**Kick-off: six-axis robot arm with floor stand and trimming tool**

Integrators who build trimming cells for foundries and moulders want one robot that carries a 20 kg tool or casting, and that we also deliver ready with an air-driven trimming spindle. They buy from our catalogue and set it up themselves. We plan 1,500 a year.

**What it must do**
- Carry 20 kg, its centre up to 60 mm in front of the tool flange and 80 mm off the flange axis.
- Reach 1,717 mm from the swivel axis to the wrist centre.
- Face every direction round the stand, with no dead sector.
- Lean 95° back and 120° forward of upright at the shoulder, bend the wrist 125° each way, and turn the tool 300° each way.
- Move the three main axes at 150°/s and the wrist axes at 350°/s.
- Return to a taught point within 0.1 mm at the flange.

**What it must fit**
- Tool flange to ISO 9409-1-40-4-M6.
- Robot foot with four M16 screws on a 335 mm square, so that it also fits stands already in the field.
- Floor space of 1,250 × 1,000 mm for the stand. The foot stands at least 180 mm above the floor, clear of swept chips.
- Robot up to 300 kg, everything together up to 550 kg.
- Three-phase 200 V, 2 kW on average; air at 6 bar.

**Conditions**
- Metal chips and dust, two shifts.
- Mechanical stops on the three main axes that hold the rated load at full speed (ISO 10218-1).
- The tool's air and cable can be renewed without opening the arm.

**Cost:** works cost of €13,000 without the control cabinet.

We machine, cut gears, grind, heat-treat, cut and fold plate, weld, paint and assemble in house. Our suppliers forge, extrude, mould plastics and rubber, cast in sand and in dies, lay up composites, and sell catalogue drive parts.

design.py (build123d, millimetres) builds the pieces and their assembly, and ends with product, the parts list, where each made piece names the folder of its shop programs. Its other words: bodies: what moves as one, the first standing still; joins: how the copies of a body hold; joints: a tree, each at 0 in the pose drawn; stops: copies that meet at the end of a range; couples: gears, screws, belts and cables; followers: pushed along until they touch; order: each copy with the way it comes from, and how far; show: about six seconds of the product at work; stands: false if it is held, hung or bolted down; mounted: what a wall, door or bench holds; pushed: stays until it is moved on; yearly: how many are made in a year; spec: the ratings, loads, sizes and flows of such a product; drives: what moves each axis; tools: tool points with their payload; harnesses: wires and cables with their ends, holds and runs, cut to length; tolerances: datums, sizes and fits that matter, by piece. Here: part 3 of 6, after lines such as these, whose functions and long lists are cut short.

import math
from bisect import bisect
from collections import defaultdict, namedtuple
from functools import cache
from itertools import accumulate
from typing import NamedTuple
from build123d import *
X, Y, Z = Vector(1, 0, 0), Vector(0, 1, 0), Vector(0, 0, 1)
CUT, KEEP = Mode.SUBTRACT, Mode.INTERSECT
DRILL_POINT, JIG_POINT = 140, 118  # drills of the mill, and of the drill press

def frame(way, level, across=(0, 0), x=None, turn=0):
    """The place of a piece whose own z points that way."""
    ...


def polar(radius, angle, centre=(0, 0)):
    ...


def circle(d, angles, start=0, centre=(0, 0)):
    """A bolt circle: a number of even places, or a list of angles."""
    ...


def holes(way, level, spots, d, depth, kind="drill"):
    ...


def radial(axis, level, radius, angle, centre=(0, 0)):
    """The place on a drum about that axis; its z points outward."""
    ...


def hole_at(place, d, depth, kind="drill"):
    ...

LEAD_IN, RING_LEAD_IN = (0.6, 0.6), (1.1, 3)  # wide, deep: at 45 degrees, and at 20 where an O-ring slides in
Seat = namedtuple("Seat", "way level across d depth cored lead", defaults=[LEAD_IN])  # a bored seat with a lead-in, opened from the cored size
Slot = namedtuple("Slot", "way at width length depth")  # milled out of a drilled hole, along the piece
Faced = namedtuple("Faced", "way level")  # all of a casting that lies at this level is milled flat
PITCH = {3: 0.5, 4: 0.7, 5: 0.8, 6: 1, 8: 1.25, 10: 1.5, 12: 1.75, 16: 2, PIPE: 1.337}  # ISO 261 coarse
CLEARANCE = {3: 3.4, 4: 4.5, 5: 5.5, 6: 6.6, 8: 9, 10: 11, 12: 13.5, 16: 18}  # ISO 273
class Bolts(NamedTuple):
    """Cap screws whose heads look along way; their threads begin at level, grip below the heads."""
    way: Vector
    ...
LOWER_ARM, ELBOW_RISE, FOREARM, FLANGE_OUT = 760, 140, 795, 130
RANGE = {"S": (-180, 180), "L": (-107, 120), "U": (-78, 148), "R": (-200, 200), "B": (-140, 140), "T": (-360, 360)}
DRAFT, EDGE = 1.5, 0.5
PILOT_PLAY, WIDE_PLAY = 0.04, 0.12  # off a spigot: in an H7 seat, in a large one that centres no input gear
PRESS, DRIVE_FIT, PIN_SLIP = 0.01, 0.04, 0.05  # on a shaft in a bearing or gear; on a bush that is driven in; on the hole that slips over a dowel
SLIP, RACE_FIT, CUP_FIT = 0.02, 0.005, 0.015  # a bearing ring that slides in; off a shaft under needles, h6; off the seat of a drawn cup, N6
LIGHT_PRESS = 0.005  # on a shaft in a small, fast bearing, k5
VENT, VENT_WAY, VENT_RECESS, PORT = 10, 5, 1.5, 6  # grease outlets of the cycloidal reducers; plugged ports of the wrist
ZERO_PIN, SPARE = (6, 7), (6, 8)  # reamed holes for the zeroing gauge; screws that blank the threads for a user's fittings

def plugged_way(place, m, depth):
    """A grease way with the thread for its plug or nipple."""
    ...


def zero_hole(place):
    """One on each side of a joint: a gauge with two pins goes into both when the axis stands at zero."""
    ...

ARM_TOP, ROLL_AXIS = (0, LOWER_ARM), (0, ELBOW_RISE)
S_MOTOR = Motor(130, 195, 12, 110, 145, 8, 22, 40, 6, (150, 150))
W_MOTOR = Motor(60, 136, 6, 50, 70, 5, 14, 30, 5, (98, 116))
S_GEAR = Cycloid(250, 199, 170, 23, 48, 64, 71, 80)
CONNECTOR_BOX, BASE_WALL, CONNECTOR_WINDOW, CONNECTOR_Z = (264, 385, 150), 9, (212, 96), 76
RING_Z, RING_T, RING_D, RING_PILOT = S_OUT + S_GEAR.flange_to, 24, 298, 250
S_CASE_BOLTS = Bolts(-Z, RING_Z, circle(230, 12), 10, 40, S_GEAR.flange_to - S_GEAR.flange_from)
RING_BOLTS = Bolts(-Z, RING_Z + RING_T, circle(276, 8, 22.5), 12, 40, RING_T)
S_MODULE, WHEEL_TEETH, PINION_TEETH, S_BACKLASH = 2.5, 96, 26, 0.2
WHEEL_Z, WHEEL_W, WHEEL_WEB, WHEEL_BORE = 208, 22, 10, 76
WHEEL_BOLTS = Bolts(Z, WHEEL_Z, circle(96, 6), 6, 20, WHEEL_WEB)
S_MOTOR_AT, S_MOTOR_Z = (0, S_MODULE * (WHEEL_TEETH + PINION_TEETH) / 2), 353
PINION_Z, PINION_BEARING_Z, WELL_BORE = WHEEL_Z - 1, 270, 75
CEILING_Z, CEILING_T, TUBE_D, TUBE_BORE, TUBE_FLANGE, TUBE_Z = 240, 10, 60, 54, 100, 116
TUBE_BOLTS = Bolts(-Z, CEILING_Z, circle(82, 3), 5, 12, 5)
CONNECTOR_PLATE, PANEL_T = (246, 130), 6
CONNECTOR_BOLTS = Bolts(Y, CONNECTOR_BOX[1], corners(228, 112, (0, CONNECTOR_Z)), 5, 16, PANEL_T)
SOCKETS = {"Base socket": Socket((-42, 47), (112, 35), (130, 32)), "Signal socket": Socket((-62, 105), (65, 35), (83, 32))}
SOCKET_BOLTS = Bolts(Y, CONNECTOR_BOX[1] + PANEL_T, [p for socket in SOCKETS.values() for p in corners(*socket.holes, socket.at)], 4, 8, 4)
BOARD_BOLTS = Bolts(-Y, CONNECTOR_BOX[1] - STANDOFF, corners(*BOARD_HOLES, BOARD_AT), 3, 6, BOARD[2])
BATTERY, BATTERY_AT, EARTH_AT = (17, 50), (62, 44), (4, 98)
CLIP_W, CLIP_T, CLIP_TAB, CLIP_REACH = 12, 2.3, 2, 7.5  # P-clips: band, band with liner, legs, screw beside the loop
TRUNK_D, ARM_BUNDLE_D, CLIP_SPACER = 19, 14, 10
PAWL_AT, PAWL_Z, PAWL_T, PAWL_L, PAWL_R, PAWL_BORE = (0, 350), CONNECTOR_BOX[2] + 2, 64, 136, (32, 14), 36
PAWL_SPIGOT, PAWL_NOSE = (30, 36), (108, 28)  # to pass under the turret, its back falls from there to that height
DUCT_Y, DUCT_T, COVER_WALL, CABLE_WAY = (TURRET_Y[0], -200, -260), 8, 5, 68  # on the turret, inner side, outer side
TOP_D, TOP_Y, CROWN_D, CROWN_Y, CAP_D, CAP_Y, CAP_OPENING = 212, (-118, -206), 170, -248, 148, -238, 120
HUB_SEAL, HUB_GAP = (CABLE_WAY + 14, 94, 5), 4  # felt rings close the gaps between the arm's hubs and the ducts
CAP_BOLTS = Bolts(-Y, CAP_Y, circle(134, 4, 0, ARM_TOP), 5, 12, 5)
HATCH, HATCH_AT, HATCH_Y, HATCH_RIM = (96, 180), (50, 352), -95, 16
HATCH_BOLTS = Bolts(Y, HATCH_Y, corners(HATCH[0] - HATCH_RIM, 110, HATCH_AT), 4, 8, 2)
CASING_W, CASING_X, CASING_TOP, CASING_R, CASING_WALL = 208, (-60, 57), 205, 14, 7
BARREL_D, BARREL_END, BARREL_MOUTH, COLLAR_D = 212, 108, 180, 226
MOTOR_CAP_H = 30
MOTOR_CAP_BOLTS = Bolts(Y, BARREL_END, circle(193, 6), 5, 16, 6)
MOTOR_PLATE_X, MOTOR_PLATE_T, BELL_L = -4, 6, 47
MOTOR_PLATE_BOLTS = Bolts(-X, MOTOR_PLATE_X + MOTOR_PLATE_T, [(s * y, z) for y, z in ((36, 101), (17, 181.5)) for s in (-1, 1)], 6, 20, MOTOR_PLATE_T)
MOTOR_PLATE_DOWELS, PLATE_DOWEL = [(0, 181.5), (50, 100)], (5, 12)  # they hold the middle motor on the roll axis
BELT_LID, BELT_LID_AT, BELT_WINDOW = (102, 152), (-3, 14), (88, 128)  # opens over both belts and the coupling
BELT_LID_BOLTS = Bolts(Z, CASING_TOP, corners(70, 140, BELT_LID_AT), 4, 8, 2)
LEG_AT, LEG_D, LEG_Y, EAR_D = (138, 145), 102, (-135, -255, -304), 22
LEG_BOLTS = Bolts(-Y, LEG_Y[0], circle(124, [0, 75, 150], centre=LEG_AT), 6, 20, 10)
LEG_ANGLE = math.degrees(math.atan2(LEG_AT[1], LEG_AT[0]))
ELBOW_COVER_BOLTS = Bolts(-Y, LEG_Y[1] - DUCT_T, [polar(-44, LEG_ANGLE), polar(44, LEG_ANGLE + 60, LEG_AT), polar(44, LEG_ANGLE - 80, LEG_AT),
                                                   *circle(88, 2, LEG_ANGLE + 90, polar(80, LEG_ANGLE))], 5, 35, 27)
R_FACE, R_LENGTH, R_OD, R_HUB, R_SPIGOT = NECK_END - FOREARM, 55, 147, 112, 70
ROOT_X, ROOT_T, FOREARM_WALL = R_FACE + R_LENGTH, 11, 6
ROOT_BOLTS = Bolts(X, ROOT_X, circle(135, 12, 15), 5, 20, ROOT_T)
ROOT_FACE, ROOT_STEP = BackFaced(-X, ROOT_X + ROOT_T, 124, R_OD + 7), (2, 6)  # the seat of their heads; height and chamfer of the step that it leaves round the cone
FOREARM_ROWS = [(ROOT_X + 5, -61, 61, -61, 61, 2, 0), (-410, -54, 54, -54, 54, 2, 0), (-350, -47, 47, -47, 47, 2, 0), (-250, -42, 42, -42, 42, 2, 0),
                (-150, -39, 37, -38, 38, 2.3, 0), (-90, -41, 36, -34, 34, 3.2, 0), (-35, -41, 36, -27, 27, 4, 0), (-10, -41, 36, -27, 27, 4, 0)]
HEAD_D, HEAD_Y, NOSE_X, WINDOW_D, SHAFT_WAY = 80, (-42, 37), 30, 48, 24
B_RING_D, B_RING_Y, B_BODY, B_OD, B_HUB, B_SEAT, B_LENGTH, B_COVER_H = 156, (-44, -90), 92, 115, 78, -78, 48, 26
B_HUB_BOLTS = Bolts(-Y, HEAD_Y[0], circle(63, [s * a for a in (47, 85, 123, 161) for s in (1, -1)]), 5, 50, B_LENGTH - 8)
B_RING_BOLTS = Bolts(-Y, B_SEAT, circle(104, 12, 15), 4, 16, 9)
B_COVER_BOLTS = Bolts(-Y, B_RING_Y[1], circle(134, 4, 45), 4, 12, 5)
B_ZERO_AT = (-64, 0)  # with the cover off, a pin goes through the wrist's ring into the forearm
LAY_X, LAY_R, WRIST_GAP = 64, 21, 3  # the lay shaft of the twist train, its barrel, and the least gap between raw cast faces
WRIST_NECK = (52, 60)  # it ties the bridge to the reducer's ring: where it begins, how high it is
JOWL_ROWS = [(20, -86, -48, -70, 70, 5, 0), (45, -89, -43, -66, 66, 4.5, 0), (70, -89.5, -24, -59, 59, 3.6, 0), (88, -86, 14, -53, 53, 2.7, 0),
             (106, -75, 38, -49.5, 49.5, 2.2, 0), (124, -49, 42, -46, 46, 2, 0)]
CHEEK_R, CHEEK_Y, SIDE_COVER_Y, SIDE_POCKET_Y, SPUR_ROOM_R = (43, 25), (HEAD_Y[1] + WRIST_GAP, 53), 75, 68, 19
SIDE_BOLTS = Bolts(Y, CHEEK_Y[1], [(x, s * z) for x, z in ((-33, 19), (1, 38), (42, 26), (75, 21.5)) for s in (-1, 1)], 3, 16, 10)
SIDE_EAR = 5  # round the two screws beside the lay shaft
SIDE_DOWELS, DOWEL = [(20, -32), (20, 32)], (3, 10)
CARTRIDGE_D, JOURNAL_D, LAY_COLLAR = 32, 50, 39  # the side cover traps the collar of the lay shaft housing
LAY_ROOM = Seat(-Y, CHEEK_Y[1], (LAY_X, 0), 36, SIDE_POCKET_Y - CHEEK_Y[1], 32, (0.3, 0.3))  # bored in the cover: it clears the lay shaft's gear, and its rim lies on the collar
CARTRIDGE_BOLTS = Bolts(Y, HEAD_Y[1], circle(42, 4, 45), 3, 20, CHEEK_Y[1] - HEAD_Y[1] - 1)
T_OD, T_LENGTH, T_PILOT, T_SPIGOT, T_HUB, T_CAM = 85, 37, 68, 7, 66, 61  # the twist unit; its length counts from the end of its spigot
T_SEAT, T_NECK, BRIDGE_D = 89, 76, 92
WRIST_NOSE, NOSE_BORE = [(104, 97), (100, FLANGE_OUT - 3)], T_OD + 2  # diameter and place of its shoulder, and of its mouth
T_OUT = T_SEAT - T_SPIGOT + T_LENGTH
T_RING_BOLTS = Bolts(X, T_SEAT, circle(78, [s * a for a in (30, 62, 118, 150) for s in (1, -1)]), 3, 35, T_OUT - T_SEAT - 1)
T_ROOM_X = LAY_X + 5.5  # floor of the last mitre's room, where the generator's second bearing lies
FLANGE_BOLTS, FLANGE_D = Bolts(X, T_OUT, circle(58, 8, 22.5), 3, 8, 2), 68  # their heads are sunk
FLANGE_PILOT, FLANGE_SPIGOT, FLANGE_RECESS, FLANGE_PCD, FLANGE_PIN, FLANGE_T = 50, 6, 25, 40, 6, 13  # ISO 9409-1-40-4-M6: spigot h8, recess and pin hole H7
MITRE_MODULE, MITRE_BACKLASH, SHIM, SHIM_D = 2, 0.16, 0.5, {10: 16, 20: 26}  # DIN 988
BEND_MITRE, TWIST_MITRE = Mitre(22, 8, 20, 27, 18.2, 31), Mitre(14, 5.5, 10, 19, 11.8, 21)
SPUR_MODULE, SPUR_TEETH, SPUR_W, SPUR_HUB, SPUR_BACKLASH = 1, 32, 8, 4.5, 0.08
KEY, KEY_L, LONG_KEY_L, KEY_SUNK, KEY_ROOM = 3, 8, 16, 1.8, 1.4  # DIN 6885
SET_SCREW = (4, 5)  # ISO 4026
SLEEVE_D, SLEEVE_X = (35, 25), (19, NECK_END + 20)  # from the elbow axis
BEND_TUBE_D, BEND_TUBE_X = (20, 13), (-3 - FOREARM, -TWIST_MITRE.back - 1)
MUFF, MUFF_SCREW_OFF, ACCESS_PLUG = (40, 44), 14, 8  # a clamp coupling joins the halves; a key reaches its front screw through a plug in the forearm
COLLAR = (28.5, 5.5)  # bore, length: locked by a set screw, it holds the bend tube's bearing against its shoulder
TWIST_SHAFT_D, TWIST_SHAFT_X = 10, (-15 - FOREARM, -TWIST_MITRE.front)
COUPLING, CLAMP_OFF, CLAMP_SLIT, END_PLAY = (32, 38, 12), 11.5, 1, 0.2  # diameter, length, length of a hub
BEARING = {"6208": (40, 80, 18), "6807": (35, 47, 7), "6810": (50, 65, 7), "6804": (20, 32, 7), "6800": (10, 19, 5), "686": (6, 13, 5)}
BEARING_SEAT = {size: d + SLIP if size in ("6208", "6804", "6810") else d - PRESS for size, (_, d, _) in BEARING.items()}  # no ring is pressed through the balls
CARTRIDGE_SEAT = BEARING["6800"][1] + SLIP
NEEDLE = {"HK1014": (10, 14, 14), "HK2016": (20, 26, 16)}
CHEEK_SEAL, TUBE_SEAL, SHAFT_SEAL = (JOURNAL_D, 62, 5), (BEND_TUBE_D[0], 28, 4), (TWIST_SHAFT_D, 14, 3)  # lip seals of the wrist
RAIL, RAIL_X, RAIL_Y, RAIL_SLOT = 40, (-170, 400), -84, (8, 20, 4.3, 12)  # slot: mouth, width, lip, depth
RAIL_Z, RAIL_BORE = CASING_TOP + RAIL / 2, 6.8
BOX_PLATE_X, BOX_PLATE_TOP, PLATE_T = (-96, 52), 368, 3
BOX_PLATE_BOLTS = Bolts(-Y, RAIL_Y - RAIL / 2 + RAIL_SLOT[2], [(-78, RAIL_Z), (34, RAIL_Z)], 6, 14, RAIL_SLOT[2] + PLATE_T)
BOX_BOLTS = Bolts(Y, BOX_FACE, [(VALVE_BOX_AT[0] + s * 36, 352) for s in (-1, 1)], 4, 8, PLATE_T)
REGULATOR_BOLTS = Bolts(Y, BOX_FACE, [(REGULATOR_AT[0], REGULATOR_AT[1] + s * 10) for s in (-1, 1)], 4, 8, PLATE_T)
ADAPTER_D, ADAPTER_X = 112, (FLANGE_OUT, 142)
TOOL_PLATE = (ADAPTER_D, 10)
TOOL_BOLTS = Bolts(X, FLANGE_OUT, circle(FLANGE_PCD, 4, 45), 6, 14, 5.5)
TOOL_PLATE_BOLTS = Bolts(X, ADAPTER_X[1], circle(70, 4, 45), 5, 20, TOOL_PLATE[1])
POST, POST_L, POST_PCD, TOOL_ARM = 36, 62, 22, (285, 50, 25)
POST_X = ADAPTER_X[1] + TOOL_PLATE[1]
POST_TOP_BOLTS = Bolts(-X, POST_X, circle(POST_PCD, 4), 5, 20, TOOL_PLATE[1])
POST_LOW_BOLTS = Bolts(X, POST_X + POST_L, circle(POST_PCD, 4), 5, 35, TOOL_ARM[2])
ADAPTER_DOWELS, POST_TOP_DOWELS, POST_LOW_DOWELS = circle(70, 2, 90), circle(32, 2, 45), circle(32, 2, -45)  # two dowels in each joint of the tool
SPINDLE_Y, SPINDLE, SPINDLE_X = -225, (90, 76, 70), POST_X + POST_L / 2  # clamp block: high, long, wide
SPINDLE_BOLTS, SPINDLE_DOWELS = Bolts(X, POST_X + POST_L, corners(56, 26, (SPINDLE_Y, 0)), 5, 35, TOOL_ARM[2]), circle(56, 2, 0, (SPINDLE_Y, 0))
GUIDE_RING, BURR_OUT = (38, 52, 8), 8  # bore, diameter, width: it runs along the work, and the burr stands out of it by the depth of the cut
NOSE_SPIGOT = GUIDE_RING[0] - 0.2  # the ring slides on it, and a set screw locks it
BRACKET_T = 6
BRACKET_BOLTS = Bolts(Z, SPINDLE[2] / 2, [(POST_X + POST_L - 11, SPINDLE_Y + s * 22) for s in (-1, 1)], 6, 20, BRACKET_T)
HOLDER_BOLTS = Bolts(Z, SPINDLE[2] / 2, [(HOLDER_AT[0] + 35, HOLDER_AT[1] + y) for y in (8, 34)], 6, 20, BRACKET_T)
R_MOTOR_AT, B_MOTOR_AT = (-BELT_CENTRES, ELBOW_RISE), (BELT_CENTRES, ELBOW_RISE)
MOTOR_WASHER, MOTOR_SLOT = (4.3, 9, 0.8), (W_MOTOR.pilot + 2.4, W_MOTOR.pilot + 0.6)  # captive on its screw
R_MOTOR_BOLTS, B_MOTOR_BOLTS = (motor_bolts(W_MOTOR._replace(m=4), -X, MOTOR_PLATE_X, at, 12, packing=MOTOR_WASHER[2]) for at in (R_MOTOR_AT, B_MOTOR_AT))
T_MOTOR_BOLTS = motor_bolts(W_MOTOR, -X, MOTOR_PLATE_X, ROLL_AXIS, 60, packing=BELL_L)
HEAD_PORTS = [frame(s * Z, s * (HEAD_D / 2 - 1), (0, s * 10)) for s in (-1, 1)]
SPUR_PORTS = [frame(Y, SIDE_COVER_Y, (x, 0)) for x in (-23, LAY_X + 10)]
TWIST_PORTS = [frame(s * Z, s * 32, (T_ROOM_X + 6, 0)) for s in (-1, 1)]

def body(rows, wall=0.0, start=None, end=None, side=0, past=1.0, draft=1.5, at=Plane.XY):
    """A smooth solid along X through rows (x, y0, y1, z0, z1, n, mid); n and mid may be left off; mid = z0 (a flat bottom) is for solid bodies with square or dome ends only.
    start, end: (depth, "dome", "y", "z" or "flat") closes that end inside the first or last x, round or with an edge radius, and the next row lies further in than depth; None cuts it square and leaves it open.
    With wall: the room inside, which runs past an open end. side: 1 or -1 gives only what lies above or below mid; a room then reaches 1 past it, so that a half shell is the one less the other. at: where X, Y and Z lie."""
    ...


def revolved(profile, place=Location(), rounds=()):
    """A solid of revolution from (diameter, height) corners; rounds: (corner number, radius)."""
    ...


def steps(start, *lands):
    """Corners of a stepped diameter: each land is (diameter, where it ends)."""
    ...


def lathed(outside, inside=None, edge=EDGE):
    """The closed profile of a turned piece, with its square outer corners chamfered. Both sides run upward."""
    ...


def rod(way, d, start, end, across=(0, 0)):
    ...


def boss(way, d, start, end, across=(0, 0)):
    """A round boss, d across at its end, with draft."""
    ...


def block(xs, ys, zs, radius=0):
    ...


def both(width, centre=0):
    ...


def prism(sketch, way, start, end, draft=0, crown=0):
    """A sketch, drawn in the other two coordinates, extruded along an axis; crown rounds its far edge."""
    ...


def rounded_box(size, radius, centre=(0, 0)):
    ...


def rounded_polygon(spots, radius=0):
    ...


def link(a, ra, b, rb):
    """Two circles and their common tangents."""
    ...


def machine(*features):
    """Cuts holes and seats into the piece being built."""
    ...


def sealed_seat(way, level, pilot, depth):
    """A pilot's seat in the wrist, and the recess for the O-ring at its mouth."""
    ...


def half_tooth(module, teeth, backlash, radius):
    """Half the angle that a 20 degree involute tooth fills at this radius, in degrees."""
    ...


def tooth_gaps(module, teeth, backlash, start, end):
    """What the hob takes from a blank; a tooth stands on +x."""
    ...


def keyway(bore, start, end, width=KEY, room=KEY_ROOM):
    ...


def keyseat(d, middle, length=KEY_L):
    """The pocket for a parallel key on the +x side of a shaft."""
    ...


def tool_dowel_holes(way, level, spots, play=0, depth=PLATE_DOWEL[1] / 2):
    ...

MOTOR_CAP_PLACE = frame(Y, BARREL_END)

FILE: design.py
@cache
def motor_cap_skin():
    rim = MOTOR_CAP_BOLTS.grip + 1
    return revolved([(0, 0), (BARREL_D, 0), (BARREL_D - 1, rim), (BARREL_MOUTH, rim), (BARREL_MOUTH - 14, MOTOR_CAP_H), (0, MOTOR_CAP_H)], rounds=[(4, 12)])


@cache
def motor_cap_room():
    return revolved([(0, -5), (BARREL_MOUTH - 2, -5), (BARREL_MOUTH - 21, MOTOR_CAP_H - 4), (0, MOTOR_CAP_H - 4)], rounds=[(2, 8)])


MOTOR_CAP_CUTS = [Faced(-Z, 0), MOTOR_CAP_BOLTS.clear_from_joint().within(MOTOR_CAP_PLACE), MOTOR_CAP_BOLTS.spot_faces(2, 10).within(MOTOR_CAP_PLACE)]


def make_motor_cap():
    with BuildPart() as cap:
        add(motor_cap_skin())
        add(motor_cap_room(), mode=CUT)
        machine(*MOTOR_CAP_CUTS)
    return cap.part


def elbow_outline(inset=0):
    return link((0, 0), LEG_D / 2 - inset, LEG_AT, LEG_D / 2 + 1 - inset)


@cache
def elbow_duct_skin():
    with BuildPart() as skin:
        add(prism(elbow_outline(), Y, ELBOW_COVER_BOLTS.level, LEG_Y[1], DRAFT))
        add(boss(Y, LEG_D - 6, LEG_Y[1] - 1, LEG_Y[0], LEG_AT))
        add([prism(link(LEG_AT, 24, spot, EAR_D / 2), Y, LEG_Y[0] - LEG_BOLTS.grip - 1, LEG_Y[0]) for spot in LEG_BOLTS.spots])
    return skin.part


@cache
def elbow_duct_room():
    joint = ELBOW_COVER_BOLTS.level
    with BuildPart() as room:
        add(revolved([(0, joint - 5), (CABLE_WAY + 6, joint - 5), (CABLE_WAY + 6, joint + 16), (LEG_D - 14, joint + 26), (LEG_D - 20, LEG_Y[0] + 5), (0, LEG_Y[0] + 5)], frame(Y, 0, LEG_AT)))
        add(rod(Y, CABLE_WAY + 8, joint - 5, LEG_Y[1] + 5))
    return room.part


ELBOW_CLIP = Bolts(-Y, ELBOW_COVER_BOLTS.level, [polar(ARM_BUNDLE_D / 2 + CLIP_REACH, LEG_ANGLE - 90, polar(118, LEG_ANGLE))], 5, 20, CLIP_TAB + CLIP_SPACER)
ELBOW_DUCT_CUTS = [Faced(-Y, ELBOW_COVER_BOLTS.level), ELBOW_COVER_BOLTS.tapped(DUCT_T + 2), ELBOW_CLIP.tapped(DUCT_T + 2), LEG_BOLTS.spot_faces(2), Faced(Y, LEG_Y[0]), LEG_BOLTS.clear_from_joint()]


def make_elbow_duct():
    with BuildPart() as duct:
        add(elbow_duct_skin())
        add(elbow_duct_room(), mode=CUT)
        machine(*ELBOW_DUCT_CUTS)
    return duct.part


@cache
def elbow_cover_skin():
    return prism(elbow_outline(), Y, ELBOW_COVER_BOLTS.level, LEG_Y[2], 3, 12)


@cache
def elbow_cover_room():
    with BuildPart() as room:
        add(prism(elbow_outline(COVER_WALL), Y, ELBOW_COVER_BOLTS.level + 5, LEG_Y[2] + 4, 3, 8))
        add([rod(Y, 26, LEG_Y[1], LEG_Y[2], spot) for spot in ELBOW_COVER_BOLTS.spots], mode=CUT)
    return room.part


ELBOW_COVER_CUTS = [Faced(Y, ELBOW_COVER_BOLTS.level), ELBOW_COVER_BOLTS.clear_from_joint(), ELBOW_COVER_BOLTS.spot_faces(15, 17)]


def make_elbow_cover():
    with BuildPart() as cover:
        add(elbow_cover_skin())
        add(elbow_cover_room(), mode=CUT)
        machine(*ELBOW_COVER_CUTS)
    return cover.part


# ---------------------------------------------------------------- forearm and wrist castings
def bridge_wedge(grow, front):
    fold = math.radians(180 - RANGE["B"][1])
    apex = LAY_X - (LAY_R + grow) / math.sin(fold)
    flank = (front - apex) * math.tan(fold)
    return rounded_polygon([(apex - 0.3, 0), (front, -flank), (front, flank)])


def neck_outline(grow=0):
    start, high = WRIST_NECK
    with BuildSketch() as outline:
        add(bridge_wedge(grow - 0.5, T_SEAT + 5 * grow))
        with Locations((start - grow, 0)):
            Rectangle(T_SEAT, high + 2 * grow, align=(Align.MIN, Align.CENTER), mode=KEEP)
        fillet(outline.vertices(), 6 + grow)
    return outline.sketch


def wrist_bridge(grow=0):
    """The part of the wrist between its cheeks, and the nose round the twist unit. Its flanks lie along the forearm at full bend."""
    (shoulder_d, shoulder), (mouth_d, mouth) = WRIST_NOSE
    front = mouth + 5 * grow
    outside = [(d + 2 * grow, x) for d, x in ((36, LAY_X - 14 - grow), (BRIDGE_D, T_NECK - grow), (shoulder_d, shoulder), (mouth_d, front))]
    with BuildPart() as bridge:
        add(revolved([(0, outside[0][1]), *outside, (0, front)], frame(X, 0), [(3, 30), (4, 2)]))
        add(block((LAY_X, T_SEAT + grow), (0, CHEEK_Y[0] + 4), both(2 * (LAY_R + grow) - 1)))
        add(prism(bridge_wedge(grow, front + 1), Y, -80, 80), mode=KEEP)
        add(prism(neck_outline(grow), Y, 0, B_RING_Y[0]))
        add(revolved([(0, -22 - grow), (2 * (LAY_R + grow), -22 - grow), (2 * (LAY_R + grow), CHEEK_Y[0] + 4), (0, CHEEK_Y[0] + 4)], frame(Y, 0, (LAY_X, 0)), [(1, 8)]))
    return bridge.part


@cache
def forearm_skin():
    step, blend = ROOT_FACE.level + ROOT_STEP[0], ROOT_STEP[1]
    with BuildPart() as skin:
        add(body(FOREARM_ROWS))
        for end in RANGE["B"]:  # scoops for the folded wrist
            add(wrist_bridge(WRIST_GAP + 0.3).moved(Rot(0, end, 0)), mode=CUT)
        add(rod(Y, HEAD_D, *HEAD_Y))
        add(revolved([(0, ROOT_X - 3), *steps(ROOT_X - 3, (ROOT_FACE.outer, ROOT_FACE.level), (ROOT_FACE.inner, step)),
                      (ROOT_FACE.inner - 2 * blend, step + blend), (0, step + blend)], frame(X, 0), [(2, 3)]))
        split(bisect_by=Plane.YZ.offset(NOSE_X), keep=Keep.BOTTOM)
    return skin.part


@cache
def forearm_room():
    with BuildPart() as room:
        add(revolved([(0, ROOT_X - 8), (104, ROOT_X - 8), (104, ROOT_X + 12), *[(2 * (row[2] - FOREARM_WALL), row[0]) for row in FOREARM_ROWS[1:5]],
                      (SHAFT_WAY, -122), (SHAFT_WAY, -22), (WINDOW_D - 6, -20), (WINDOW_D - 6, NOSE_X + 5), (0, NOSE_X + 5)], frame(X, 0)))
    return room.part


BEND_BEARING_X = -BEND_MITRE.back - BEARING["6804"][2]
COLLAR_X = COLLAR[1] - BEND_MITRE.back
HEAD_SEATS, HEAD_RECESSES = zip(sealed_seat(-Y, HEAD_Y[0], WINDOW_D + 1, 30), sealed_seat(Y, HEAD_Y[1], CARTRIDGE_D, 22))
ROOT_SEAT = Seat(-X, ROOT_X - 3, (0, 0), R_OD, 3, 104)
TUBE_SEATS = [Seat(X, COLLAR_X, (0, 0), BEARING_SEAT["6804"], COLLAR_X - BEND_BEARING_X, SHAFT_WAY), Seat(X, BEND_BEARING_X, (0, 0), TUBE_SEAL[1], TUBE_SEAL[2] + 1, SHAFT_WAY)]
FOREARM_CUTS = [ROOT_SEAT, ROOT_FACE, ROOT_BOLTS.clear_from_joint(), Faced(X, NOSE_X), Seat(X, NOSE_X, (0, 0), WINDOW_D, NOSE_X - COLLAR_X, SHAFT_WAY), *TUBE_SEATS,
                Faced(-Y, HEAD_Y[0]), Faced(Y, HEAD_Y[1]), *HEAD_RECESSES, *HEAD_SEATS, B_HUB_BOLTS.tapped(), CARTRIDGE_BOLTS.tapped()]
# The bend tube stands turned by three teeth of its mitre gear: its pulley's set screw then looks toward the lid, and the muff's screws toward the plug.
TUBE_TURN = Rot(-3 * 360 / BEND_MITRE.teeth, 0, 0)
MUFF_PLACE = TUBE_TURN * frame(X, (sum(BEND_TUBE_X) - MUFF[1]) / 2, x=Z)
MUFF_BOLTS = Bolts(X, -CLAMP_SLIT / 2, [(-MUFF_SCREW_OFF, z) for z in both(MUFF[1] / 2, MUFF[1] / 2)], 5, 16, 6.5)
ACCESS_PORT, COLLAR_SCREW = MUFF_PLACE * frame(X, 50, MUFF_BOLTS.spots[1]), frame(Y, HEAD_Y[1], (SET_SCREW[0] / 2 - BEND_MITRE.back, 0))
FOREARM_JIG = [*(way for port in HEAD_PORTS for way in plugged_way(port, PORT, 20)), zero_hole(frame(-Y, HEAD_Y[0] + 1, B_ZERO_AT)), zero_hole(radial(X, ROOT_X + 4, ROOT_FACE.outer / 2, 0)),
               hole_at(ACCESS_PORT * Pos(0, 0, 3), ACCESS_PLUG, 13, "tap"), hole_at(COLLAR_SCREW, SET_SCREW[0], HEAD_Y[1] - COLLAR[0] / 2, "tap")]


def make_forearm():
    with BuildPart() as forearm:
        add(forearm_skin())
        add(forearm_room(), mode=CUT)
        machine(*FOREARM_CUTS, *FOREARM_JIG)
    return forearm.part


def cheek():
    with BuildSketch() as outline:
        add(link((0, 0), CHEEK_R[0], (LAY_X - 0.5, 0), CHEEK_R[1]))
        with Locations(SIDE_BOLTS.spots[-2:]):
            Circle(SIDE_EAR)
    return outline.sketch


def jowl():
    """The reducer's ring flows into the nose, clear of the forearm at every bend."""
    fold = 180 - RANGE["B"][1]
    width = (HEAD_Y[0] - WRIST_GAP + 0.5, CHEEK_Y[1])
    forearm = prism(rounded_box((width[1] - width[0], 76), 26, (sum(width) / 2, 0)), X, 0, 200)
    with BuildPart() as part:
        add(body(JOWL_ROWS, draft=0))
        add([forearm.moved(Rot(0, s * fold, 0)) for s in (-1, 1)], mode=CUT)
        add(block((0, WRIST_NECK[0] + 1), width, both(B_RING_D)), mode=CUT)
    return part.part


@cache
def wrist_body_skin():
    middle = sum(B_RING_Y) / 2
    with BuildPart() as skin:
        add([wrist_bridge(), jowl()])
        add(revolved([(0, B_RING_Y[1]), (B_RING_D - 3, B_RING_Y[1]), (B_RING_D, middle), (B_RING_D - 3, B_RING_Y[0]), (0, B_RING_Y[0])], frame(Y, 0), [(1, 2), (3, 12)]))
        add(prism(cheek(), Y, *CHEEK_Y))
    return skin.part


@cache
def wrist_body_room():
    return Part() + [rod(Y, B_BODY - 6, B_RING_Y[0] + 5, B_RING_Y[1] - 5), rod(X, NOSE_BORE - 4, T_SEAT + 2, WRIST_NOSE[1][1] + 5)]


T_PILOT_SEAT, T_RECESS = sealed_seat(X, T_SEAT, T_PILOT, T_SPIGOT + 0.3)

T_FLOOR_X, CHEEK_BEARING_Y = T_PILOT_SEAT.level - T_PILOT_SEAT.depth, CHEEK_Y[1] - BEARING["6810"][2]
WRIST_SEATS = [Seat(-Y, B_SEAT, (0, 0), B_BODY, B_RING_Y[0] - B_SEAT + 1, B_BODY - 6), Seat(Y, CHEEK_Y[1], (0, 0), BEARING_SEAT["6810"], BEARING["6810"][2], 0),
               Seat(Y, CHEEK_Y[1] - 3, (LAY_X, 0), CARTRIDGE_D, 41.5, 0), T_PILOT_SEAT, Seat(X, T_ROOM_X, (0, 0), BEARING_SEAT["686"], BEARING["686"][2], 0)]
CHEEK_SEAL_SEAT = Seat(Y, CHEEK_BEARING_Y, (0, 0), CHEEK_SEAL[1], CHEEK_BEARING_Y - CHEEK_Y[0] + 1, 0, (0.4, 0.4))
WRIST_BODY_CUTS = [Faced(-Y, B_RING_Y[1]), Seat(-Y, B_RING_Y[1], (0, 0), B_OD + 2, B_SEAT - B_RING_Y[1], B_BODY - 6), WRIST_SEATS[0],
                   B_RING_BOLTS.tapped(), B_COVER_BOLTS.tapped(), holes(-Y, B_RING_Y[1], [B_ZERO_AT], ZERO_PIN[0], B_RING_Y[0] - B_RING_Y[1] + 1, "ream"),
                   Faced(Y, CHEEK_Y[1]), WRIST_SEATS[1], CHEEK_SEAL_SEAT,
                   Seat(Y, CHEEK_Y[1], (LAY_X, 0), LAY_COLLAR, 3, 0), WRIST_SEATS[2], SIDE_BOLTS.tapped(),
                   holes(Y, CHEEK_Y[1], SIDE_DOWELS, DOWEL[0], DOWEL[1] / 2, "ream"),
                   Faced(X, WRIST_NOSE[1][1]), Seat(X, WRIST_NOSE[1][1], (0, 0), NOSE_BORE, WRIST_NOSE[1][1] - T_SEAT, NOSE_BORE - 4), T_RECESS, T_PILOT_SEAT,
                   Seat(X, T_FLOOR_X, (0, 0), CARTRIDGE_D + 2, T_FLOOR_X - T_ROOM_X, 0), WRIST_SEATS[4], holes(X, T_ROOM_X, [(0, 0)], 11, BEARING["686"][2] + 1, "flat"),
                   *(way for port in TWIST_PORTS for way in (hole_at(port * Pos(0, 0, 10), 8, 10, "flat"), *plugged_way(port, PORT, 17)))]
WRIST_BODY_JIG = [T_RING_BOLTS.tapped()._replace(tip=JIG_POINT)]


def make_wrist_body():
    with BuildPart() as wrist:
        add(wrist_body_skin())
        add(wrist_body_room(), mode=CUT)
        machine(*WRIST_BODY_CUTS, *WRIST_BODY_JIG)
    return wrist.part


BEND_COVER_PLACE = frame(-Y, B_RING_Y[1])


@cache
def bend_cover_skin():
    return revolved([(0, 0), (B_RING_D - 7, 0), (B_RING_D - 9, 8), (112, B_COVER_H), (84, B_COVER_H), (70, B_COVER_H - 9), (0, B_COVER_H - 9)], rounds=[(2, 8), (3, 6), (4, 4), (5, 4)])


@cache
def bend_cover_room():
    return revolved([(0, -5), (B_OD + 2, -5), (B_OD - 2, B_COVER_H - 13), (0, B_COVER_H - 13)], rounds=[(2, 6)])


BEND_COVER_CUTS = [Faced(-Z, 0), B_COVER_BOLTS.clear_from_joint().within(BEND_COVER_PLACE), B_COVER_BOLTS.spot_faces(16, 8).within(BEND_COVER_PLACE)]


def make_bend_cover():
    with BuildPart() as cover:
        add(bend_cover_skin())
        add(bend_cover_room(), mode=CUT)
        machine(*BEND_COVER_CUTS)
    return cover.part


@cache
def side_cover_skin():
    return prism(cheek(), Y, CHEEK_Y[1], SIDE_COVER_Y, DRAFT, 4)


@cache
def side_cover_room():
    with BuildPart() as room:
        add(prism(link((0, 0), SPUR_ROOM_R + 1, IDLER_AT, SPUR_ROOM_R), Y, CHEEK_Y[1] - 5, SIDE_POCKET_Y))
        add(rod(Y, LAY_ROOM.cored, CHEEK_Y[1] - 5, SIDE_POCKET_Y, LAY_ROOM.across))
        add(rod(Y, 61, CHEEK_Y[1] - 5, SIDE_POCKET_Y))
    return room.part


IDLER_AT, IDLER_SEAT, IDLER_SPACER, IDLER_WASHER = (LAY_X / 2, 0), (SIDE_POCKET_Y + 0.5, SIDE_COVER_Y - 0.5), 1, (5.3, 15, 1.2)  # ISO 7093 M5
IDLER_Y = IDLER_SEAT[0] - 2 * (BEARING["6800"][2] + IDLER_SPACER)  # where the pin's head bears on the first of two bearings
IDLER_FACES = (22, 17)  # spot faces on the cover: the inner one also clears the bearing's outer ring, which turns with the idler
IDLER_BOLT = Bolts(Y, IDLER_SEAT[1] - 0.3, [IDLER_AT], 5, 12, 0.3 + IDLER_WASHER[2])
SIDE_COVER_CUTS = [Faced(-Y, CHEEK_Y[1]), LAY_ROOM, SIDE_BOLTS.clear_from_joint(), holes(-Y, CHEEK_Y[1], SIDE_DOWELS, DOWEL[0] + PIN_SLIP, DOWEL[1] / 2 + 1, "ream"),
                   holes(-Y, SIDE_POCKET_Y, [IDLER_AT], BEARING["6800"][0], SIDE_COVER_Y - SIDE_POCKET_Y + 1, "ream"), SIDE_BOLTS.spot_faces(13, 6.5),
                   *(holes(way, level + 2 * way.Y, [IDLER_AT], d, 2, "flat") for way, level, d in zip((-Y, Y), IDLER_SEAT, IDLER_FACES)),
                   *(hole_at(port, PORT, SIDE_COVER_Y - SIDE_POCKET_Y + 2, "tap") for port in SPUR_PORTS)]


def make_side_cover():
    with BuildPart() as cover:
        add(side_cover_skin())
        add(side_cover_room(), mode=CUT)
        machine(*SIDE_COVER_CUTS)
    return cover.part


# ---------------------------------------------------------------- turned pieces, gears and shafts
def turned(profile, cuts=(), less=()):
    with BuildPart() as part:
        add(revolved(profile))
        if less:
            add(less, mode=CUT)
        machine(*cuts)
    return part.part


RING_PLACE, WHEEL_PLACE, TUBE_PLACE, PINION_PLACE = frame(Z, RING_Z), frame(Z, WHEEL_Z), frame(Z, TUBE_Z), frame(Z, PINION_Z, S_MOTOR_AT)
SWIVEL_RING = lathed(steps(0, (RING_D, RING_T), (RING_PILOT - PILOT_PLAY, RING_T + 5)),
                     [(S_GEAR.pilot + 2 * RING_LEAD_IN[0], 0), *steps(RING_LEAD_IN[1], (S_GEAR.pilot, RING_T + 5))])
SWIVEL_RING_CUTS = [S_CASE_BOLTS.tapped().within(RING_PLACE), RING_BOLTS.clear().within(RING_PLACE)]
CENTRE_GEAR = lathed(steps(0, (S_MODULE * (WHEEL_TEETH + 2), WHEEL_W)), steps(0, (WHEEL_BORE, WHEEL_WEB), (210, WHEEL_W)))
CENTRE_GEAR_CUTS = [WHEEL_BOLTS.clear_from_joint().within(WHEEL_PLACE)]
PINION_W, PINION_L, PINION_KEYWAY, MOTOR_KEY_ROOM = WHEEL_W + 2, 139, 90, 2.8
PINION_SEAT = (BEARING["6208"][0] + PRESS, PINION_BEARING_Z - PINION_Z, 84)  # diameter, from, to
SWIVEL_PINION = lathed(steps(0, (S_MODULE * (PINION_TEETH + 2), PINION_W), (48, PINION_SEAT[1]), PINION_SEAT[::2], (38, PINION_L)),
                       steps(0, (25, PINION_KEYWAY), (S_MOTOR.shaft, PINION_L)))
RETAINER_Z = PINION_Z + PINION_KEYWAY - 3  # pressed into the pinion up to its collar, and screwed to the end of the motor's shaft
RETAINER_PLACE, RETAINER_L = frame(Z, RETAINER_Z, S_MOTOR_AT), round(S_MOTOR_Z - S_MOTOR.reach - RETAINER_Z, 1)
RETAINER_BOLT = Bolts(-Z, S_MOTOR_Z - S_MOTOR.reach, [S_MOTOR_AT], 6, 30, RETAINER_L)
PINION_RETAINER = lathed(steps(0, (24.6, 3), (S_MOTOR.shaft + DRIVE_FIT, RETAINER_L)), edge=0.3)
PINION_RETAINER_CUTS = [RETAINER_BOLT.clear_from_joint().within(RETAINER_PLACE)]
CABLE_TUBE = lathed(steps(0, (TUBE_D, CEILING_Z - TUBE_BOLTS.grip - TUBE_Z), (TUBE_FLANGE, CEILING_Z - TUBE_Z), (TUBE_D - PILOT_PLAY, CEILING_Z + 6 - TUBE_Z)),
                    steps(0, (TUBE_BORE, CEILING_Z + 6 - TUBE_Z)), 1)
CABLE_TUBE_CUTS = [TUBE_BOLTS.clear_from_joint().within(TUBE_PLACE)]


def make_swivel_ring():
    return turned(SWIVEL_RING, SWIVEL_RING_CUTS)


def make_pinion_retainer():
    return turned(PINION_RETAINER, PINION_RETAINER_CUTS)


def make_cable_tube():
    return turned(CABLE_TUBE, CABLE_TUBE_CUTS)


def make_centre_gear():
    return turned(CENTRE_GEAR, CENTRE_GEAR_CUTS, tooth_gaps(S_MODULE, WHEEL_TEETH, S_BACKLASH, -1, WHEEL_W + 1))


def make_swivel_pinion():
    return turned(SWIVEL_PINION, less=[*tooth_gaps(S_MODULE, PINION_TEETH, S_BACKLASH, -1, PINION_W + 1), keyway(S_MOTOR.shaft, -1, PINION_L + 1, S_MOTOR.key, MOTOR_KEY_ROOM)])


HUB_CAP_PLACE, BELL_PLACE = frame(-Y, CAP_Y, ARM_TOP), frame(X, MOTOR_PLATE_X - BELL_L, ROLL_AXIS, x=Z)
HUB_CAP = lathed(steps(0, (CAP_D - 0.4, CAP_BOLTS.grip), (LEG_D, CAP_Y - LEG_Y[1] - HUB_GAP)), steps(0, (CABLE_WAY + 14, CAP_Y - LEG_Y[1] - HUB_GAP)), 1)
HUB_CAP_CUTS = [CAP_BOLTS.clear_from_joint().within(HUB_CAP_PLACE)]
MOTOR_BELL = lathed(steps(0, (62, BELL_L), (W_MOTOR.pilot - PILOT_PLAY, BELL_L + 4)), steps(0, (W_MOTOR.pilot, 4), (44, BELL_L + 4)))
COUPLING_X = BEND_TUBE_X[0] + FOREARM - 1 - END_PLAY - COUPLING[1]
MOTOR_BELL_CUTS = [holes(X, 31, [(-CLAMP_OFF, COUPLING_X + COUPLING[2] / 2 - MOTOR_PLATE_X + BELL_L)], 9, 19, "flat")]  # the way to the coupling's rear screw


def make_hub_cap():
    return turned(HUB_CAP, HUB_CAP_CUTS)


def make_motor_bell():
    return turned(MOTOR_BELL, MOTOR_BELL_CUTS)


CARTRIDGE_L, CARTRIDGE_PLACE = CHEEK_Y[1] - TWIST_MITRE.back, frame(Y, TWIST_MITRE.back)
BEARING_PAIR = steps(0, (CARTRIDGE_SEAT, BEARING["6800"][2]), (16.5, CARTRIDGE_L - BEARING["6800"][2]), (CARTRIDGE_SEAT, CARTRIDGE_L))
# The gears are pressed home against a spacer between the inner rings, which is faced to the housing's rib: no force passes the balls
SPACER_L = CARTRIDGE_L - 2 * BEARING["6800"][2]
BEARING_SPACER = lathed(steps(0, (13, SPACER_L)), steps(0, (TWIST_SHAFT_D + 0.1, SPACER_L)), 0.2)
BEARING_COLLAR = lathed(steps(0, (BEARING["6804"][1] - PILOT_PLAY, COLLAR[1])), steps(0, COLLAR), 0.2)
CROSS_HOUSING = lathed(steps(0, (CARTRIDGE_D - PILOT_PLAY, HEAD_Y[1] - TWIST_MITRE.back), (JOURNAL_D + PRESS, CARTRIDGE_L)), BEARING_PAIR, 0.3)
CROSS_HOUSING_CUTS = [f.within(CARTRIDGE_PLACE) for f in (CARTRIDGE_BOLTS.spot_faces(1, 6), CARTRIDGE_BOLTS.clear())]
LAY_HOUSING = lathed(steps(0, (CARTRIDGE_D + DRIVE_FIT, CARTRIDGE_L - 3), (LAY_COLLAR - 0.4, CARTRIDGE_L)), BEARING_PAIR, 0.3)


def make_cross_housing():
    return turned(CROSS_HOUSING, CROSS_HOUSING_CUTS)


def make_lay_housing():
    return turned(LAY_HOUSING)


def make_bearing_spacer():
    return turned(BEARING_SPACER)


def make_bearing_collar():
    return turned(BEARING_COLLAR)


SPUR_D = SPUR_MODULE * (SPUR_TEETH + 2)
SPUR_GEAR = lathed(steps(0, (TWIST_MITRE.hub, SPUR_HUB), (SPUR_D, SPUR_HUB + SPUR_W)), steps(0, (TWIST_SHAFT_D - PRESS, SPUR_HUB + SPUR_W)), 0.3)
IDLER_RIB, IDLER_HEAD = both(IDLER_SPACER, SPUR_W / 2), (13, 1.5)
IDLER_GEAR = lathed(steps(0, (SPUR_D, SPUR_W)), steps(0, (BEARING_SEAT["6800"], IDLER_RIB[0]), (17, IDLER_RIB[1]), (BEARING_SEAT["6800"], SPUR_W)), 0.3)
IDLER_PIN_PLACE = frame(Y, IDLER_Y, IDLER_AT)
IDLER_PIN = lathed(steps(-IDLER_HEAD[1], (IDLER_HEAD[0], 0), (BEARING["6800"][0] - PRESS, IDLER_BOLT.level - IDLER_Y)), edge=0.3)
IDLER_PIN_CUTS = [IDLER_BOLT.tapped().within(IDLER_PIN_PLACE)]
PAWL_PIN = lathed(steps(-PAWL_SPIGOT[1], (PAWL_SPIGOT[0] + DRIVE_FIT, 0), (PAWL_BORE - 2 * PILOT_PLAY, PAWL_T + 0.3), (PAWL_BORE + 10, PAWL_T + 6)))


def make_idler_pin():
    return turned(IDLER_PIN, IDLER_PIN_CUTS)


def make_pawl_pin():
    return turned(PAWL_PIN)


def make_spur_gear():
    return turned(SPUR_GEAR, less=[*tooth_gaps(SPUR_MODULE, SPUR_TEETH, SPUR_BACKLASH, SPUR_HUB - 1, SPUR_HUB + SPUR_W + 1), keyway(TWIST_SHAFT_D, -1, SPUR_HUB + SPUR_W + 1)])


def make_idler_gear():
    return turned(IDLER_GEAR, less=tooth_gaps(SPUR_MODULE, SPUR_TEETH, SPUR_BACKLASH, -1, SPUR_W + 1))


def cone_distance(gear):
    return MITRE_MODULE * gear.teeth / math.sqrt(2)


def mitre_blank(gear):
    """Profile of a mitre gear; the apex of its cones is the origin."""
    heel, bore = cone_distance(gear), gear.bore - PRESS
    toe = 1 - gear.face / heel
    on_cone = lambda scale, height: (scale * (heel + height) * math.sqrt(2), scale * (heel - height) / math.sqrt(2))
    back, end = on_cone(1, -1.75 * MITRE_MODULE), gear.back - SHIM
    outside = [on_cone(toe, MITRE_MODULE), on_cone(1, MITRE_MODULE), back, (gear.hub, back[1]), (gear.hub, end - 0.3), (gear.hub - 0.6, end)]
    inside = [(2 * (toe * heel * math.sqrt(2) - gear.front), gear.front), (bore, gear.front), (bore, end - 0.3), (bore + 0.6, end)]
    return lathed(outside, inside, 0)


def mitre_gap(gear):
    """Half of a tooth gap on the back cone, root to tip: (half width, height over the pitch cone)."""
    heel, teeth = cone_distance(gear), gear.teeth * math.sqrt(2)  # Tredgold's equivalent spur gear
    flank = [polar(r, 180 / teeth - half_tooth(MITRE_MODULE, teeth, MITRE_BACKLASH, r)) for r in (heel + k * MITRE_MODULE for k in (-0.7, 0.2, 1.2))]
    flank = [(across, along - heel) for along, across in flank]
    return [(flank[0][0] - 0.05, -1.3 * MITRE_MODULE), *flank]


def mitre_gear(gear):
    heel, half = cone_distance(gear), mitre_gap(gear)
    with BuildPart() as gap:
        for scale in (0.9 - gear.face / heel, 1.1):
            with BuildSketch(Plane((X + Z).normalized() * heel * scale, x_dir=-Y, z_dir=X + Z)):
                with BuildLine():
                    left, right = ([(s * w * scale, h * scale) for w, h in half] for s in (-1, 1))
                    ThreePointArc(*left[1:])
                    ThreePointArc(*right[1:])
                    Line(left[-1], right[-1])
                    Polyline(left[1], left[0], right[0], right[1])
                floor = make_face().vertices().sort_by(Axis.Y)[:2]
                fillet(floor, 0.95 * half[0][0] * scale)
        loft(ruled=True)
    return turned(mitre_blank(gear), less=[*(gap.part.moved(Rot(0, 0, (k + 0.5) * 360 / gear.teeth)) for k in range(gear.teeth)), keyway(gear.bore, 0, gear.back + 1)])


def make_bend_mitre():
    return mitre_gear(BEND_MITRE)


def make_twist_mitre():
    return mitre_gear(TWIST_MITRE)


# keyseats: (middle, length); race: how far it is ground for needles; seats: (diameter, from, to) for their cups; over: its oversize elsewhere
Shaft = namedtuple("Shaft", "d bore length keyseats race seats over", defaults=[PRESS])


def cup_seats(size, length, seal=0):
    _, d, width = NEEDLE[size]
    return [(d - CUP_FIT, 0, width), (d - CUP_FIT, length - width - seal, length)]


def lands(shaft):
    """Its ground diameters, as (diameter, from, to)."""
    return [(shaft.d - RACE_FIT, 0, shaft.race)] * bool(shaft.race) + [(shaft.d + shaft.over, shaft.race, shaft.length)]


SLEEVE_L, TWIST_SHAFT_L = (b - a for a, b in (SLEEVE_X, TWIST_SHAFT_X))
BEND_TUBE_L, SPUR_Y = (BEND_TUBE_X[1] - BEND_TUBE_X[0]) / 2, CHEEK_Y[1] + SHIM
CROSS_SHAFT_L, KEY_IN = SPUR_Y + SPUR_HUB + SPUR_W - TWIST_MITRE.front, 4.5
ROLL_SLEEVE = Shaft(*SLEEVE_D, SLEEVE_L, [(13, LONG_KEY_L), (SLEEVE_L - 10, LONG_KEY_L)], 0, cup_seats("HK2016", SLEEVE_L))
BEND_TUBE = Shaft(*BEND_TUBE_D, BEND_TUBE_L, [(9, LONG_KEY_L), (BEND_TUBE_L - KEY_IN, KEY_L)], BEND_TUBE_L - 17, cup_seats("HK1014", BEND_TUBE_L, SHAFT_SEAL[2]))
TWIST_SHAFT = Shaft(TWIST_SHAFT_D, 0, TWIST_SHAFT_L, [(TWIST_SHAFT_L - KEY_IN, KEY_L)], TWIST_SHAFT_L - 9, [])
CROSS_SHAFT = Shaft(TWIST_SHAFT_D, 0, CROSS_SHAFT_L, [(KEY_IN, KEY_L), (CROSS_SHAFT_L - KEY_IN, KEY_L)], 0, [], LIGHT_PRESS)


def ground_shaft(shaft):
    with BuildPart() as part:
        outside = steps(0, *[(d, end) for d, _, end in lands(shaft)])
        add(revolved(lathed(outside, edge=0.3)))
        if shaft.bore:
            Hole(shaft.bore / 2)
        for d, start, end in shaft.seats:
            add(rod(Z, d, start, end), mode=CUT)
        add([keyseat(shaft.d, *seat) for seat in shaft.keyseats], mode=CUT)
    return part.part


def make_roll_sleeve():
    return ground_shaft(ROLL_SLEEVE)


def make_bend_tube():
    return ground_shaft(BEND_TUBE)


def make_twist_shaft():
    return ground_shaft(TWIST_SHAFT)


def make_cross_shaft():
    return ground_shaft(CROSS_SHAFT)


FLANGE_PLACE, ADAPTER_PLACE = frame(X, FLANGE_OUT - FLANGE_T), frame(X, ADAPTER_X[0])
FLANGE_SEAT, ADAPTER_L = T_OUT - FLANGE_OUT + FLANGE_T, ADAPTER_X[1] - ADAPTER_X[0]
TOOL_FLANGE = lathed(steps(0, (FLANGE_PILOT - PILOT_PLAY, FLANGE_SEAT), (FLANGE_D, FLANGE_T - FLANGE_SPIGOT), (FLANGE_PILOT, FLANGE_T)), steps(0, (FLANGE_RECESS, FLANGE_T)))
TOOL_FLANGE_CUTS = [f.within(FLANGE_PLACE) for f in (FLANGE_BOLTS.spot_faces(FLANGE_BOLTS.m, 6), FLANGE_BOLTS.clear(), TOOL_BOLTS.tapped(FLANGE_T + 2),
                                                    holes(X, FLANGE_OUT, circle(FLANGE_PCD, 1), FLANGE_PIN, FLANGE_T + 1, "ream"))]
TOOL_ADAPTER = lathed(steps(0, (ADAPTER_D, ADAPTER_L)), steps(0, (FLANGE_RECESS, ADAPTER_L - 5.5), (POST_PCD + 9.5, ADAPTER_L)))
TOOL_ADAPTER_CUTS = [f.within(ADAPTER_PLACE) for f in (TOOL_BOLTS.spot_faces(6.5, 11), TOOL_BOLTS.clear(), TOOL_PLATE_BOLTS.tapped(), tool_dowel_holes(X, ADAPTER_X[1], ADAPTER_DOWELS),
                                                      holes(X, ADAPTER_X[1], circle(FLANGE_PCD, 1), FLANGE_PIN + SLIP, ADAPTER_X[1] - FLANGE_OUT + 1, "ream"))]
CENTRING_BUSH = lathed(steps(0, (FLANGE_RECESS - PILOT_PLAY, 5)) + steps(6, (FLANGE_RECESS + DRIVE_FIT, 11.5)), steps(0, (16, 11.5)))
GUIDE_RING_SIDES = lathed(steps(0, GUIDE_RING[1:]), steps(0, GUIDE_RING[::2]))
GUIDE_RING_JIG = [hole_at(radial(Z, GUIDE_RING[2] / 2, GUIDE_RING[1] / 2, 0), SET_SCREW[0], (GUIDE_RING[1] - GUIDE_RING[0]) / 2 + 2, "tap")]
GUIDE_RING_SCREW = radial(Z, GUIDE_RING[2] / 2, NOSE_SPIGOT / 2 + SET_SCREW[1], 0)


def make_guide_ring():
    return turned(GUIDE_RING_SIDES, GUIDE_RING_JIG)


def make_tool_flange():
    return turned(TOOL_FLANGE, TOOL_FLANGE_CUTS)


def make_tool_adapter():
    return turned(TOOL_ADAPTER, TOOL_ADAPTER_CUTS)


def make_centring_bush():
    return turned(CENTRING_BUSH)


# ---------------------------------------------------------------- flat and sawn pieces
def plate(outline, thickness, clear=(), windows=(), cuts=()):
    """A laser-cut plate with clearance holes for those bolts."""
    with BuildPart() as part:
        with BuildSketch():
            add(outline)
            for bolts in clear:
                with Locations(bolts.spots):
                    Circle(CLEARANCE[bolts.m] / 2, mode=CUT)
            for window in windows:
                add(window, mode=CUT)
        extrude(amount=thickness)
        machine(*cuts)
    return part.part


def tapped_through(thickness, m, spots):
    return holes(Z, thickness, spots, m, thickness + 2 * PITCH[m], "tap")


BATTERY_CLIP = Bolts(-Y, CONNECTOR_BOX[1], [(BATTERY_AT[0], BATTERY_AT[1] + BATTERY[0] / 2 + CLIP_REACH)], 5, 8, CLIP_TAB)
EARTH_BOLT = Bolts(-Y, CONNECTOR_BOX[1], [EARTH_AT], 4, 8, 1)
CONNECTOR_PLATE_CUTS = [tapped_through(PANEL_T, b.m, b.spots) for b in (SOCKET_BOLTS, BOARD_BOLTS, BATTERY_CLIP, EARTH_BOLT)]
MOTOR_PLATE_CUTS = [*(tapped_through(MOTOR_PLATE_T, b.m, b.spots) for b in (R_MOTOR_BOLTS, B_MOTOR_BOLTS, T_MOTOR_BOLTS)),
                    Seat(Z, MOTOR_PLATE_T, ROLL_AXIS, W_MOTOR.pilot, MOTOR_PLATE_T + 0.5, W_MOTOR.pilot - 2),
                    holes(Z, MOTOR_PLATE_T, MOTOR_PLATE_DOWELS, PLATE_DOWEL[0] + PIN_SLIP, MOTOR_PLATE_T + 1, "ream")]


def make_connector_plate():
    return plate(rounded_box(CONNECTOR_PLATE, 6, (0, CONNECTOR_Z)), PANEL_T, [CONNECTOR_BOLTS], [rounded_box(socket.cut, 2, socket.at) for socket in SOCKETS.values()], CONNECTOR_PLATE_CUTS)


def make_motor_plate():
    with BuildSketch() as outline:
        with Locations(ROLL_AXIS):
            Rectangle(190, 68)
            Rectangle(52, 102)
        with Locations((7, ELBOW_RISE - 26)):
            Rectangle(102, 50)
        fillet(outline.vertices(), 4)
    return plate(outline.sketch, MOTOR_PLATE_T, [MOTOR_PLATE_BOLTS], [rounded_box(MOTOR_SLOT, W_MOTOR.pilot / 2 - 1, at) for at in (R_MOTOR_AT, B_MOTOR_AT)], MOTOR_PLATE_CUTS)


def make_arm_hatch():
    return plate(rounded_box([s - 2 for s in HATCH], 29, HATCH_AT), HATCH_BOLTS.grip, [HATCH_BOLTS])


def make_belt_lid():
    return plate(rounded_box(BELT_LID, 6, BELT_LID_AT), BELT_LID_BOLTS.grip, [BELT_LID_BOLTS])


def make_box_plate():
    (left, right), low = BOX_PLATE_X, CASING_TOP + 1
    return plate(rounded_polygon([(left, low), (right, low), (right, 296), (right - 32, 296), (right - 32, BOX_PLATE_TOP), (left, BOX_PLATE_TOP)], 3), PLATE_T,
                 [BOX_PLATE_BOLTS, BOX_BOLTS, REGULATOR_BOLTS])


TOOL_PLATE_CUTS = [*(holes(Z, TOOL_PLATE[1], b.spots, CLEARANCE[b.m], TOOL_PLATE[1] + 1) for b in (TOOL_PLATE_BOLTS, POST_TOP_BOLTS)),
                   tool_dowel_holes(Z, TOOL_PLATE[1], ADAPTER_DOWELS + POST_TOP_DOWELS, SLIP, TOOL_PLATE[1] + 1)]


def make_tool_plate():
    with BuildSketch() as disc:
        Circle(TOOL_PLATE[0] / 2)
    return plate(disc.sketch, TOOL_PLATE[1], cuts=TOOL_PLATE_CUTS)


TOOL_ARM_X = POST_X + POST_L + TOOL_ARM[2]  # its lower face
TOOL_ARM_PLACE = frame(-Y, POST / 2 + 4, (TOOL_ARM_X - TOOL_ARM[2] / 2, 0))
TOOL_ARM_CUTS = [f.within(TOOL_ARM_PLACE) for f in (POST_LOW_BOLTS.clear_from_joint(), SPINDLE_BOLTS.clear_from_joint(),
                                                   tool_dowel_holes(-X, SPINDLE_BOLTS.level, POST_LOW_DOWELS + SPINDLE_DOWELS[:1], SLIP, TOOL_ARM[2] + 1),
                                                   holes(-X, SPINDLE_BOLTS.level, SPINDLE_DOWELS[1:], PLATE_DOWEL[0] - 0.2, TOOL_ARM[2] + 1))]
DOWEL_SLOT = Slot(TOOL_ARM_CUTS[-1].way, TOOL_ARM_CUTS[-1].points[0], PLATE_DOWEL[0] + SLIP, 8, 7)  # takes the spindle's second dowel whatever their pitch


def make_tool_arm():
    long, wide, thick = TOOL_ARM
    with BuildPart() as arm:
        with BuildSketch():
            Rectangle(thick, wide)
        extrude(amount=long)
        machine(*TOOL_ARM_CUTS)
        with BuildSketch(Plane(DOWEL_SLOT.at, x_dir=Z, z_dir=DOWEL_SLOT.way)):
            SlotOverall(DOWEL_SLOT.length, DOWEL_SLOT.width)
        extrude(amount=-DOWEL_SLOT.depth, mode=CUT)
    return arm.part

def make_hose_bracket():
    """It stands on the spindle's block, and leans outward to the holder."""
    (top, outer), (_, inner) = HOLDER_BOLTS.spots
    foot, (front, back) = POST_X + POST_L - 1, both(SPINDLE[1] - 8, SPINDLE_Y)
    knee = foot - SPINDLE[0]
    outline = [(top - 9, outer - 10), (top + 14, outer - 10), (top + 40, SPINDLE_Y - 24), (knee, SPINDLE_Y - 24), (foot - 30, front), (foot, front), (foot, back),
               (knee + 30, back), (knee, back + 28), (top + 9, inner + 22), (top - 9, inner + 10)]
    return plate(rounded_polygon(outline, 6), BRACKET_T, [BRACKET_BOLTS, HOLDER_BOLTS])


POST_PLACE, RAIL_PLACE = frame(X, POST_X), frame(X, RAIL_X[0], (RAIL_Y, RAIL_Z))
POST_ENDS = ((POST_TOP_BOLTS, POST_TOP_DOWELS), (POST_LOW_BOLTS, POST_LOW_DOWELS))
TOOL_POST_CUTS = [f.within(POST_PLACE) for b, spots in POST_ENDS for f in (b.tapped(), tool_dowel_holes(b.way, b.level, spots))]
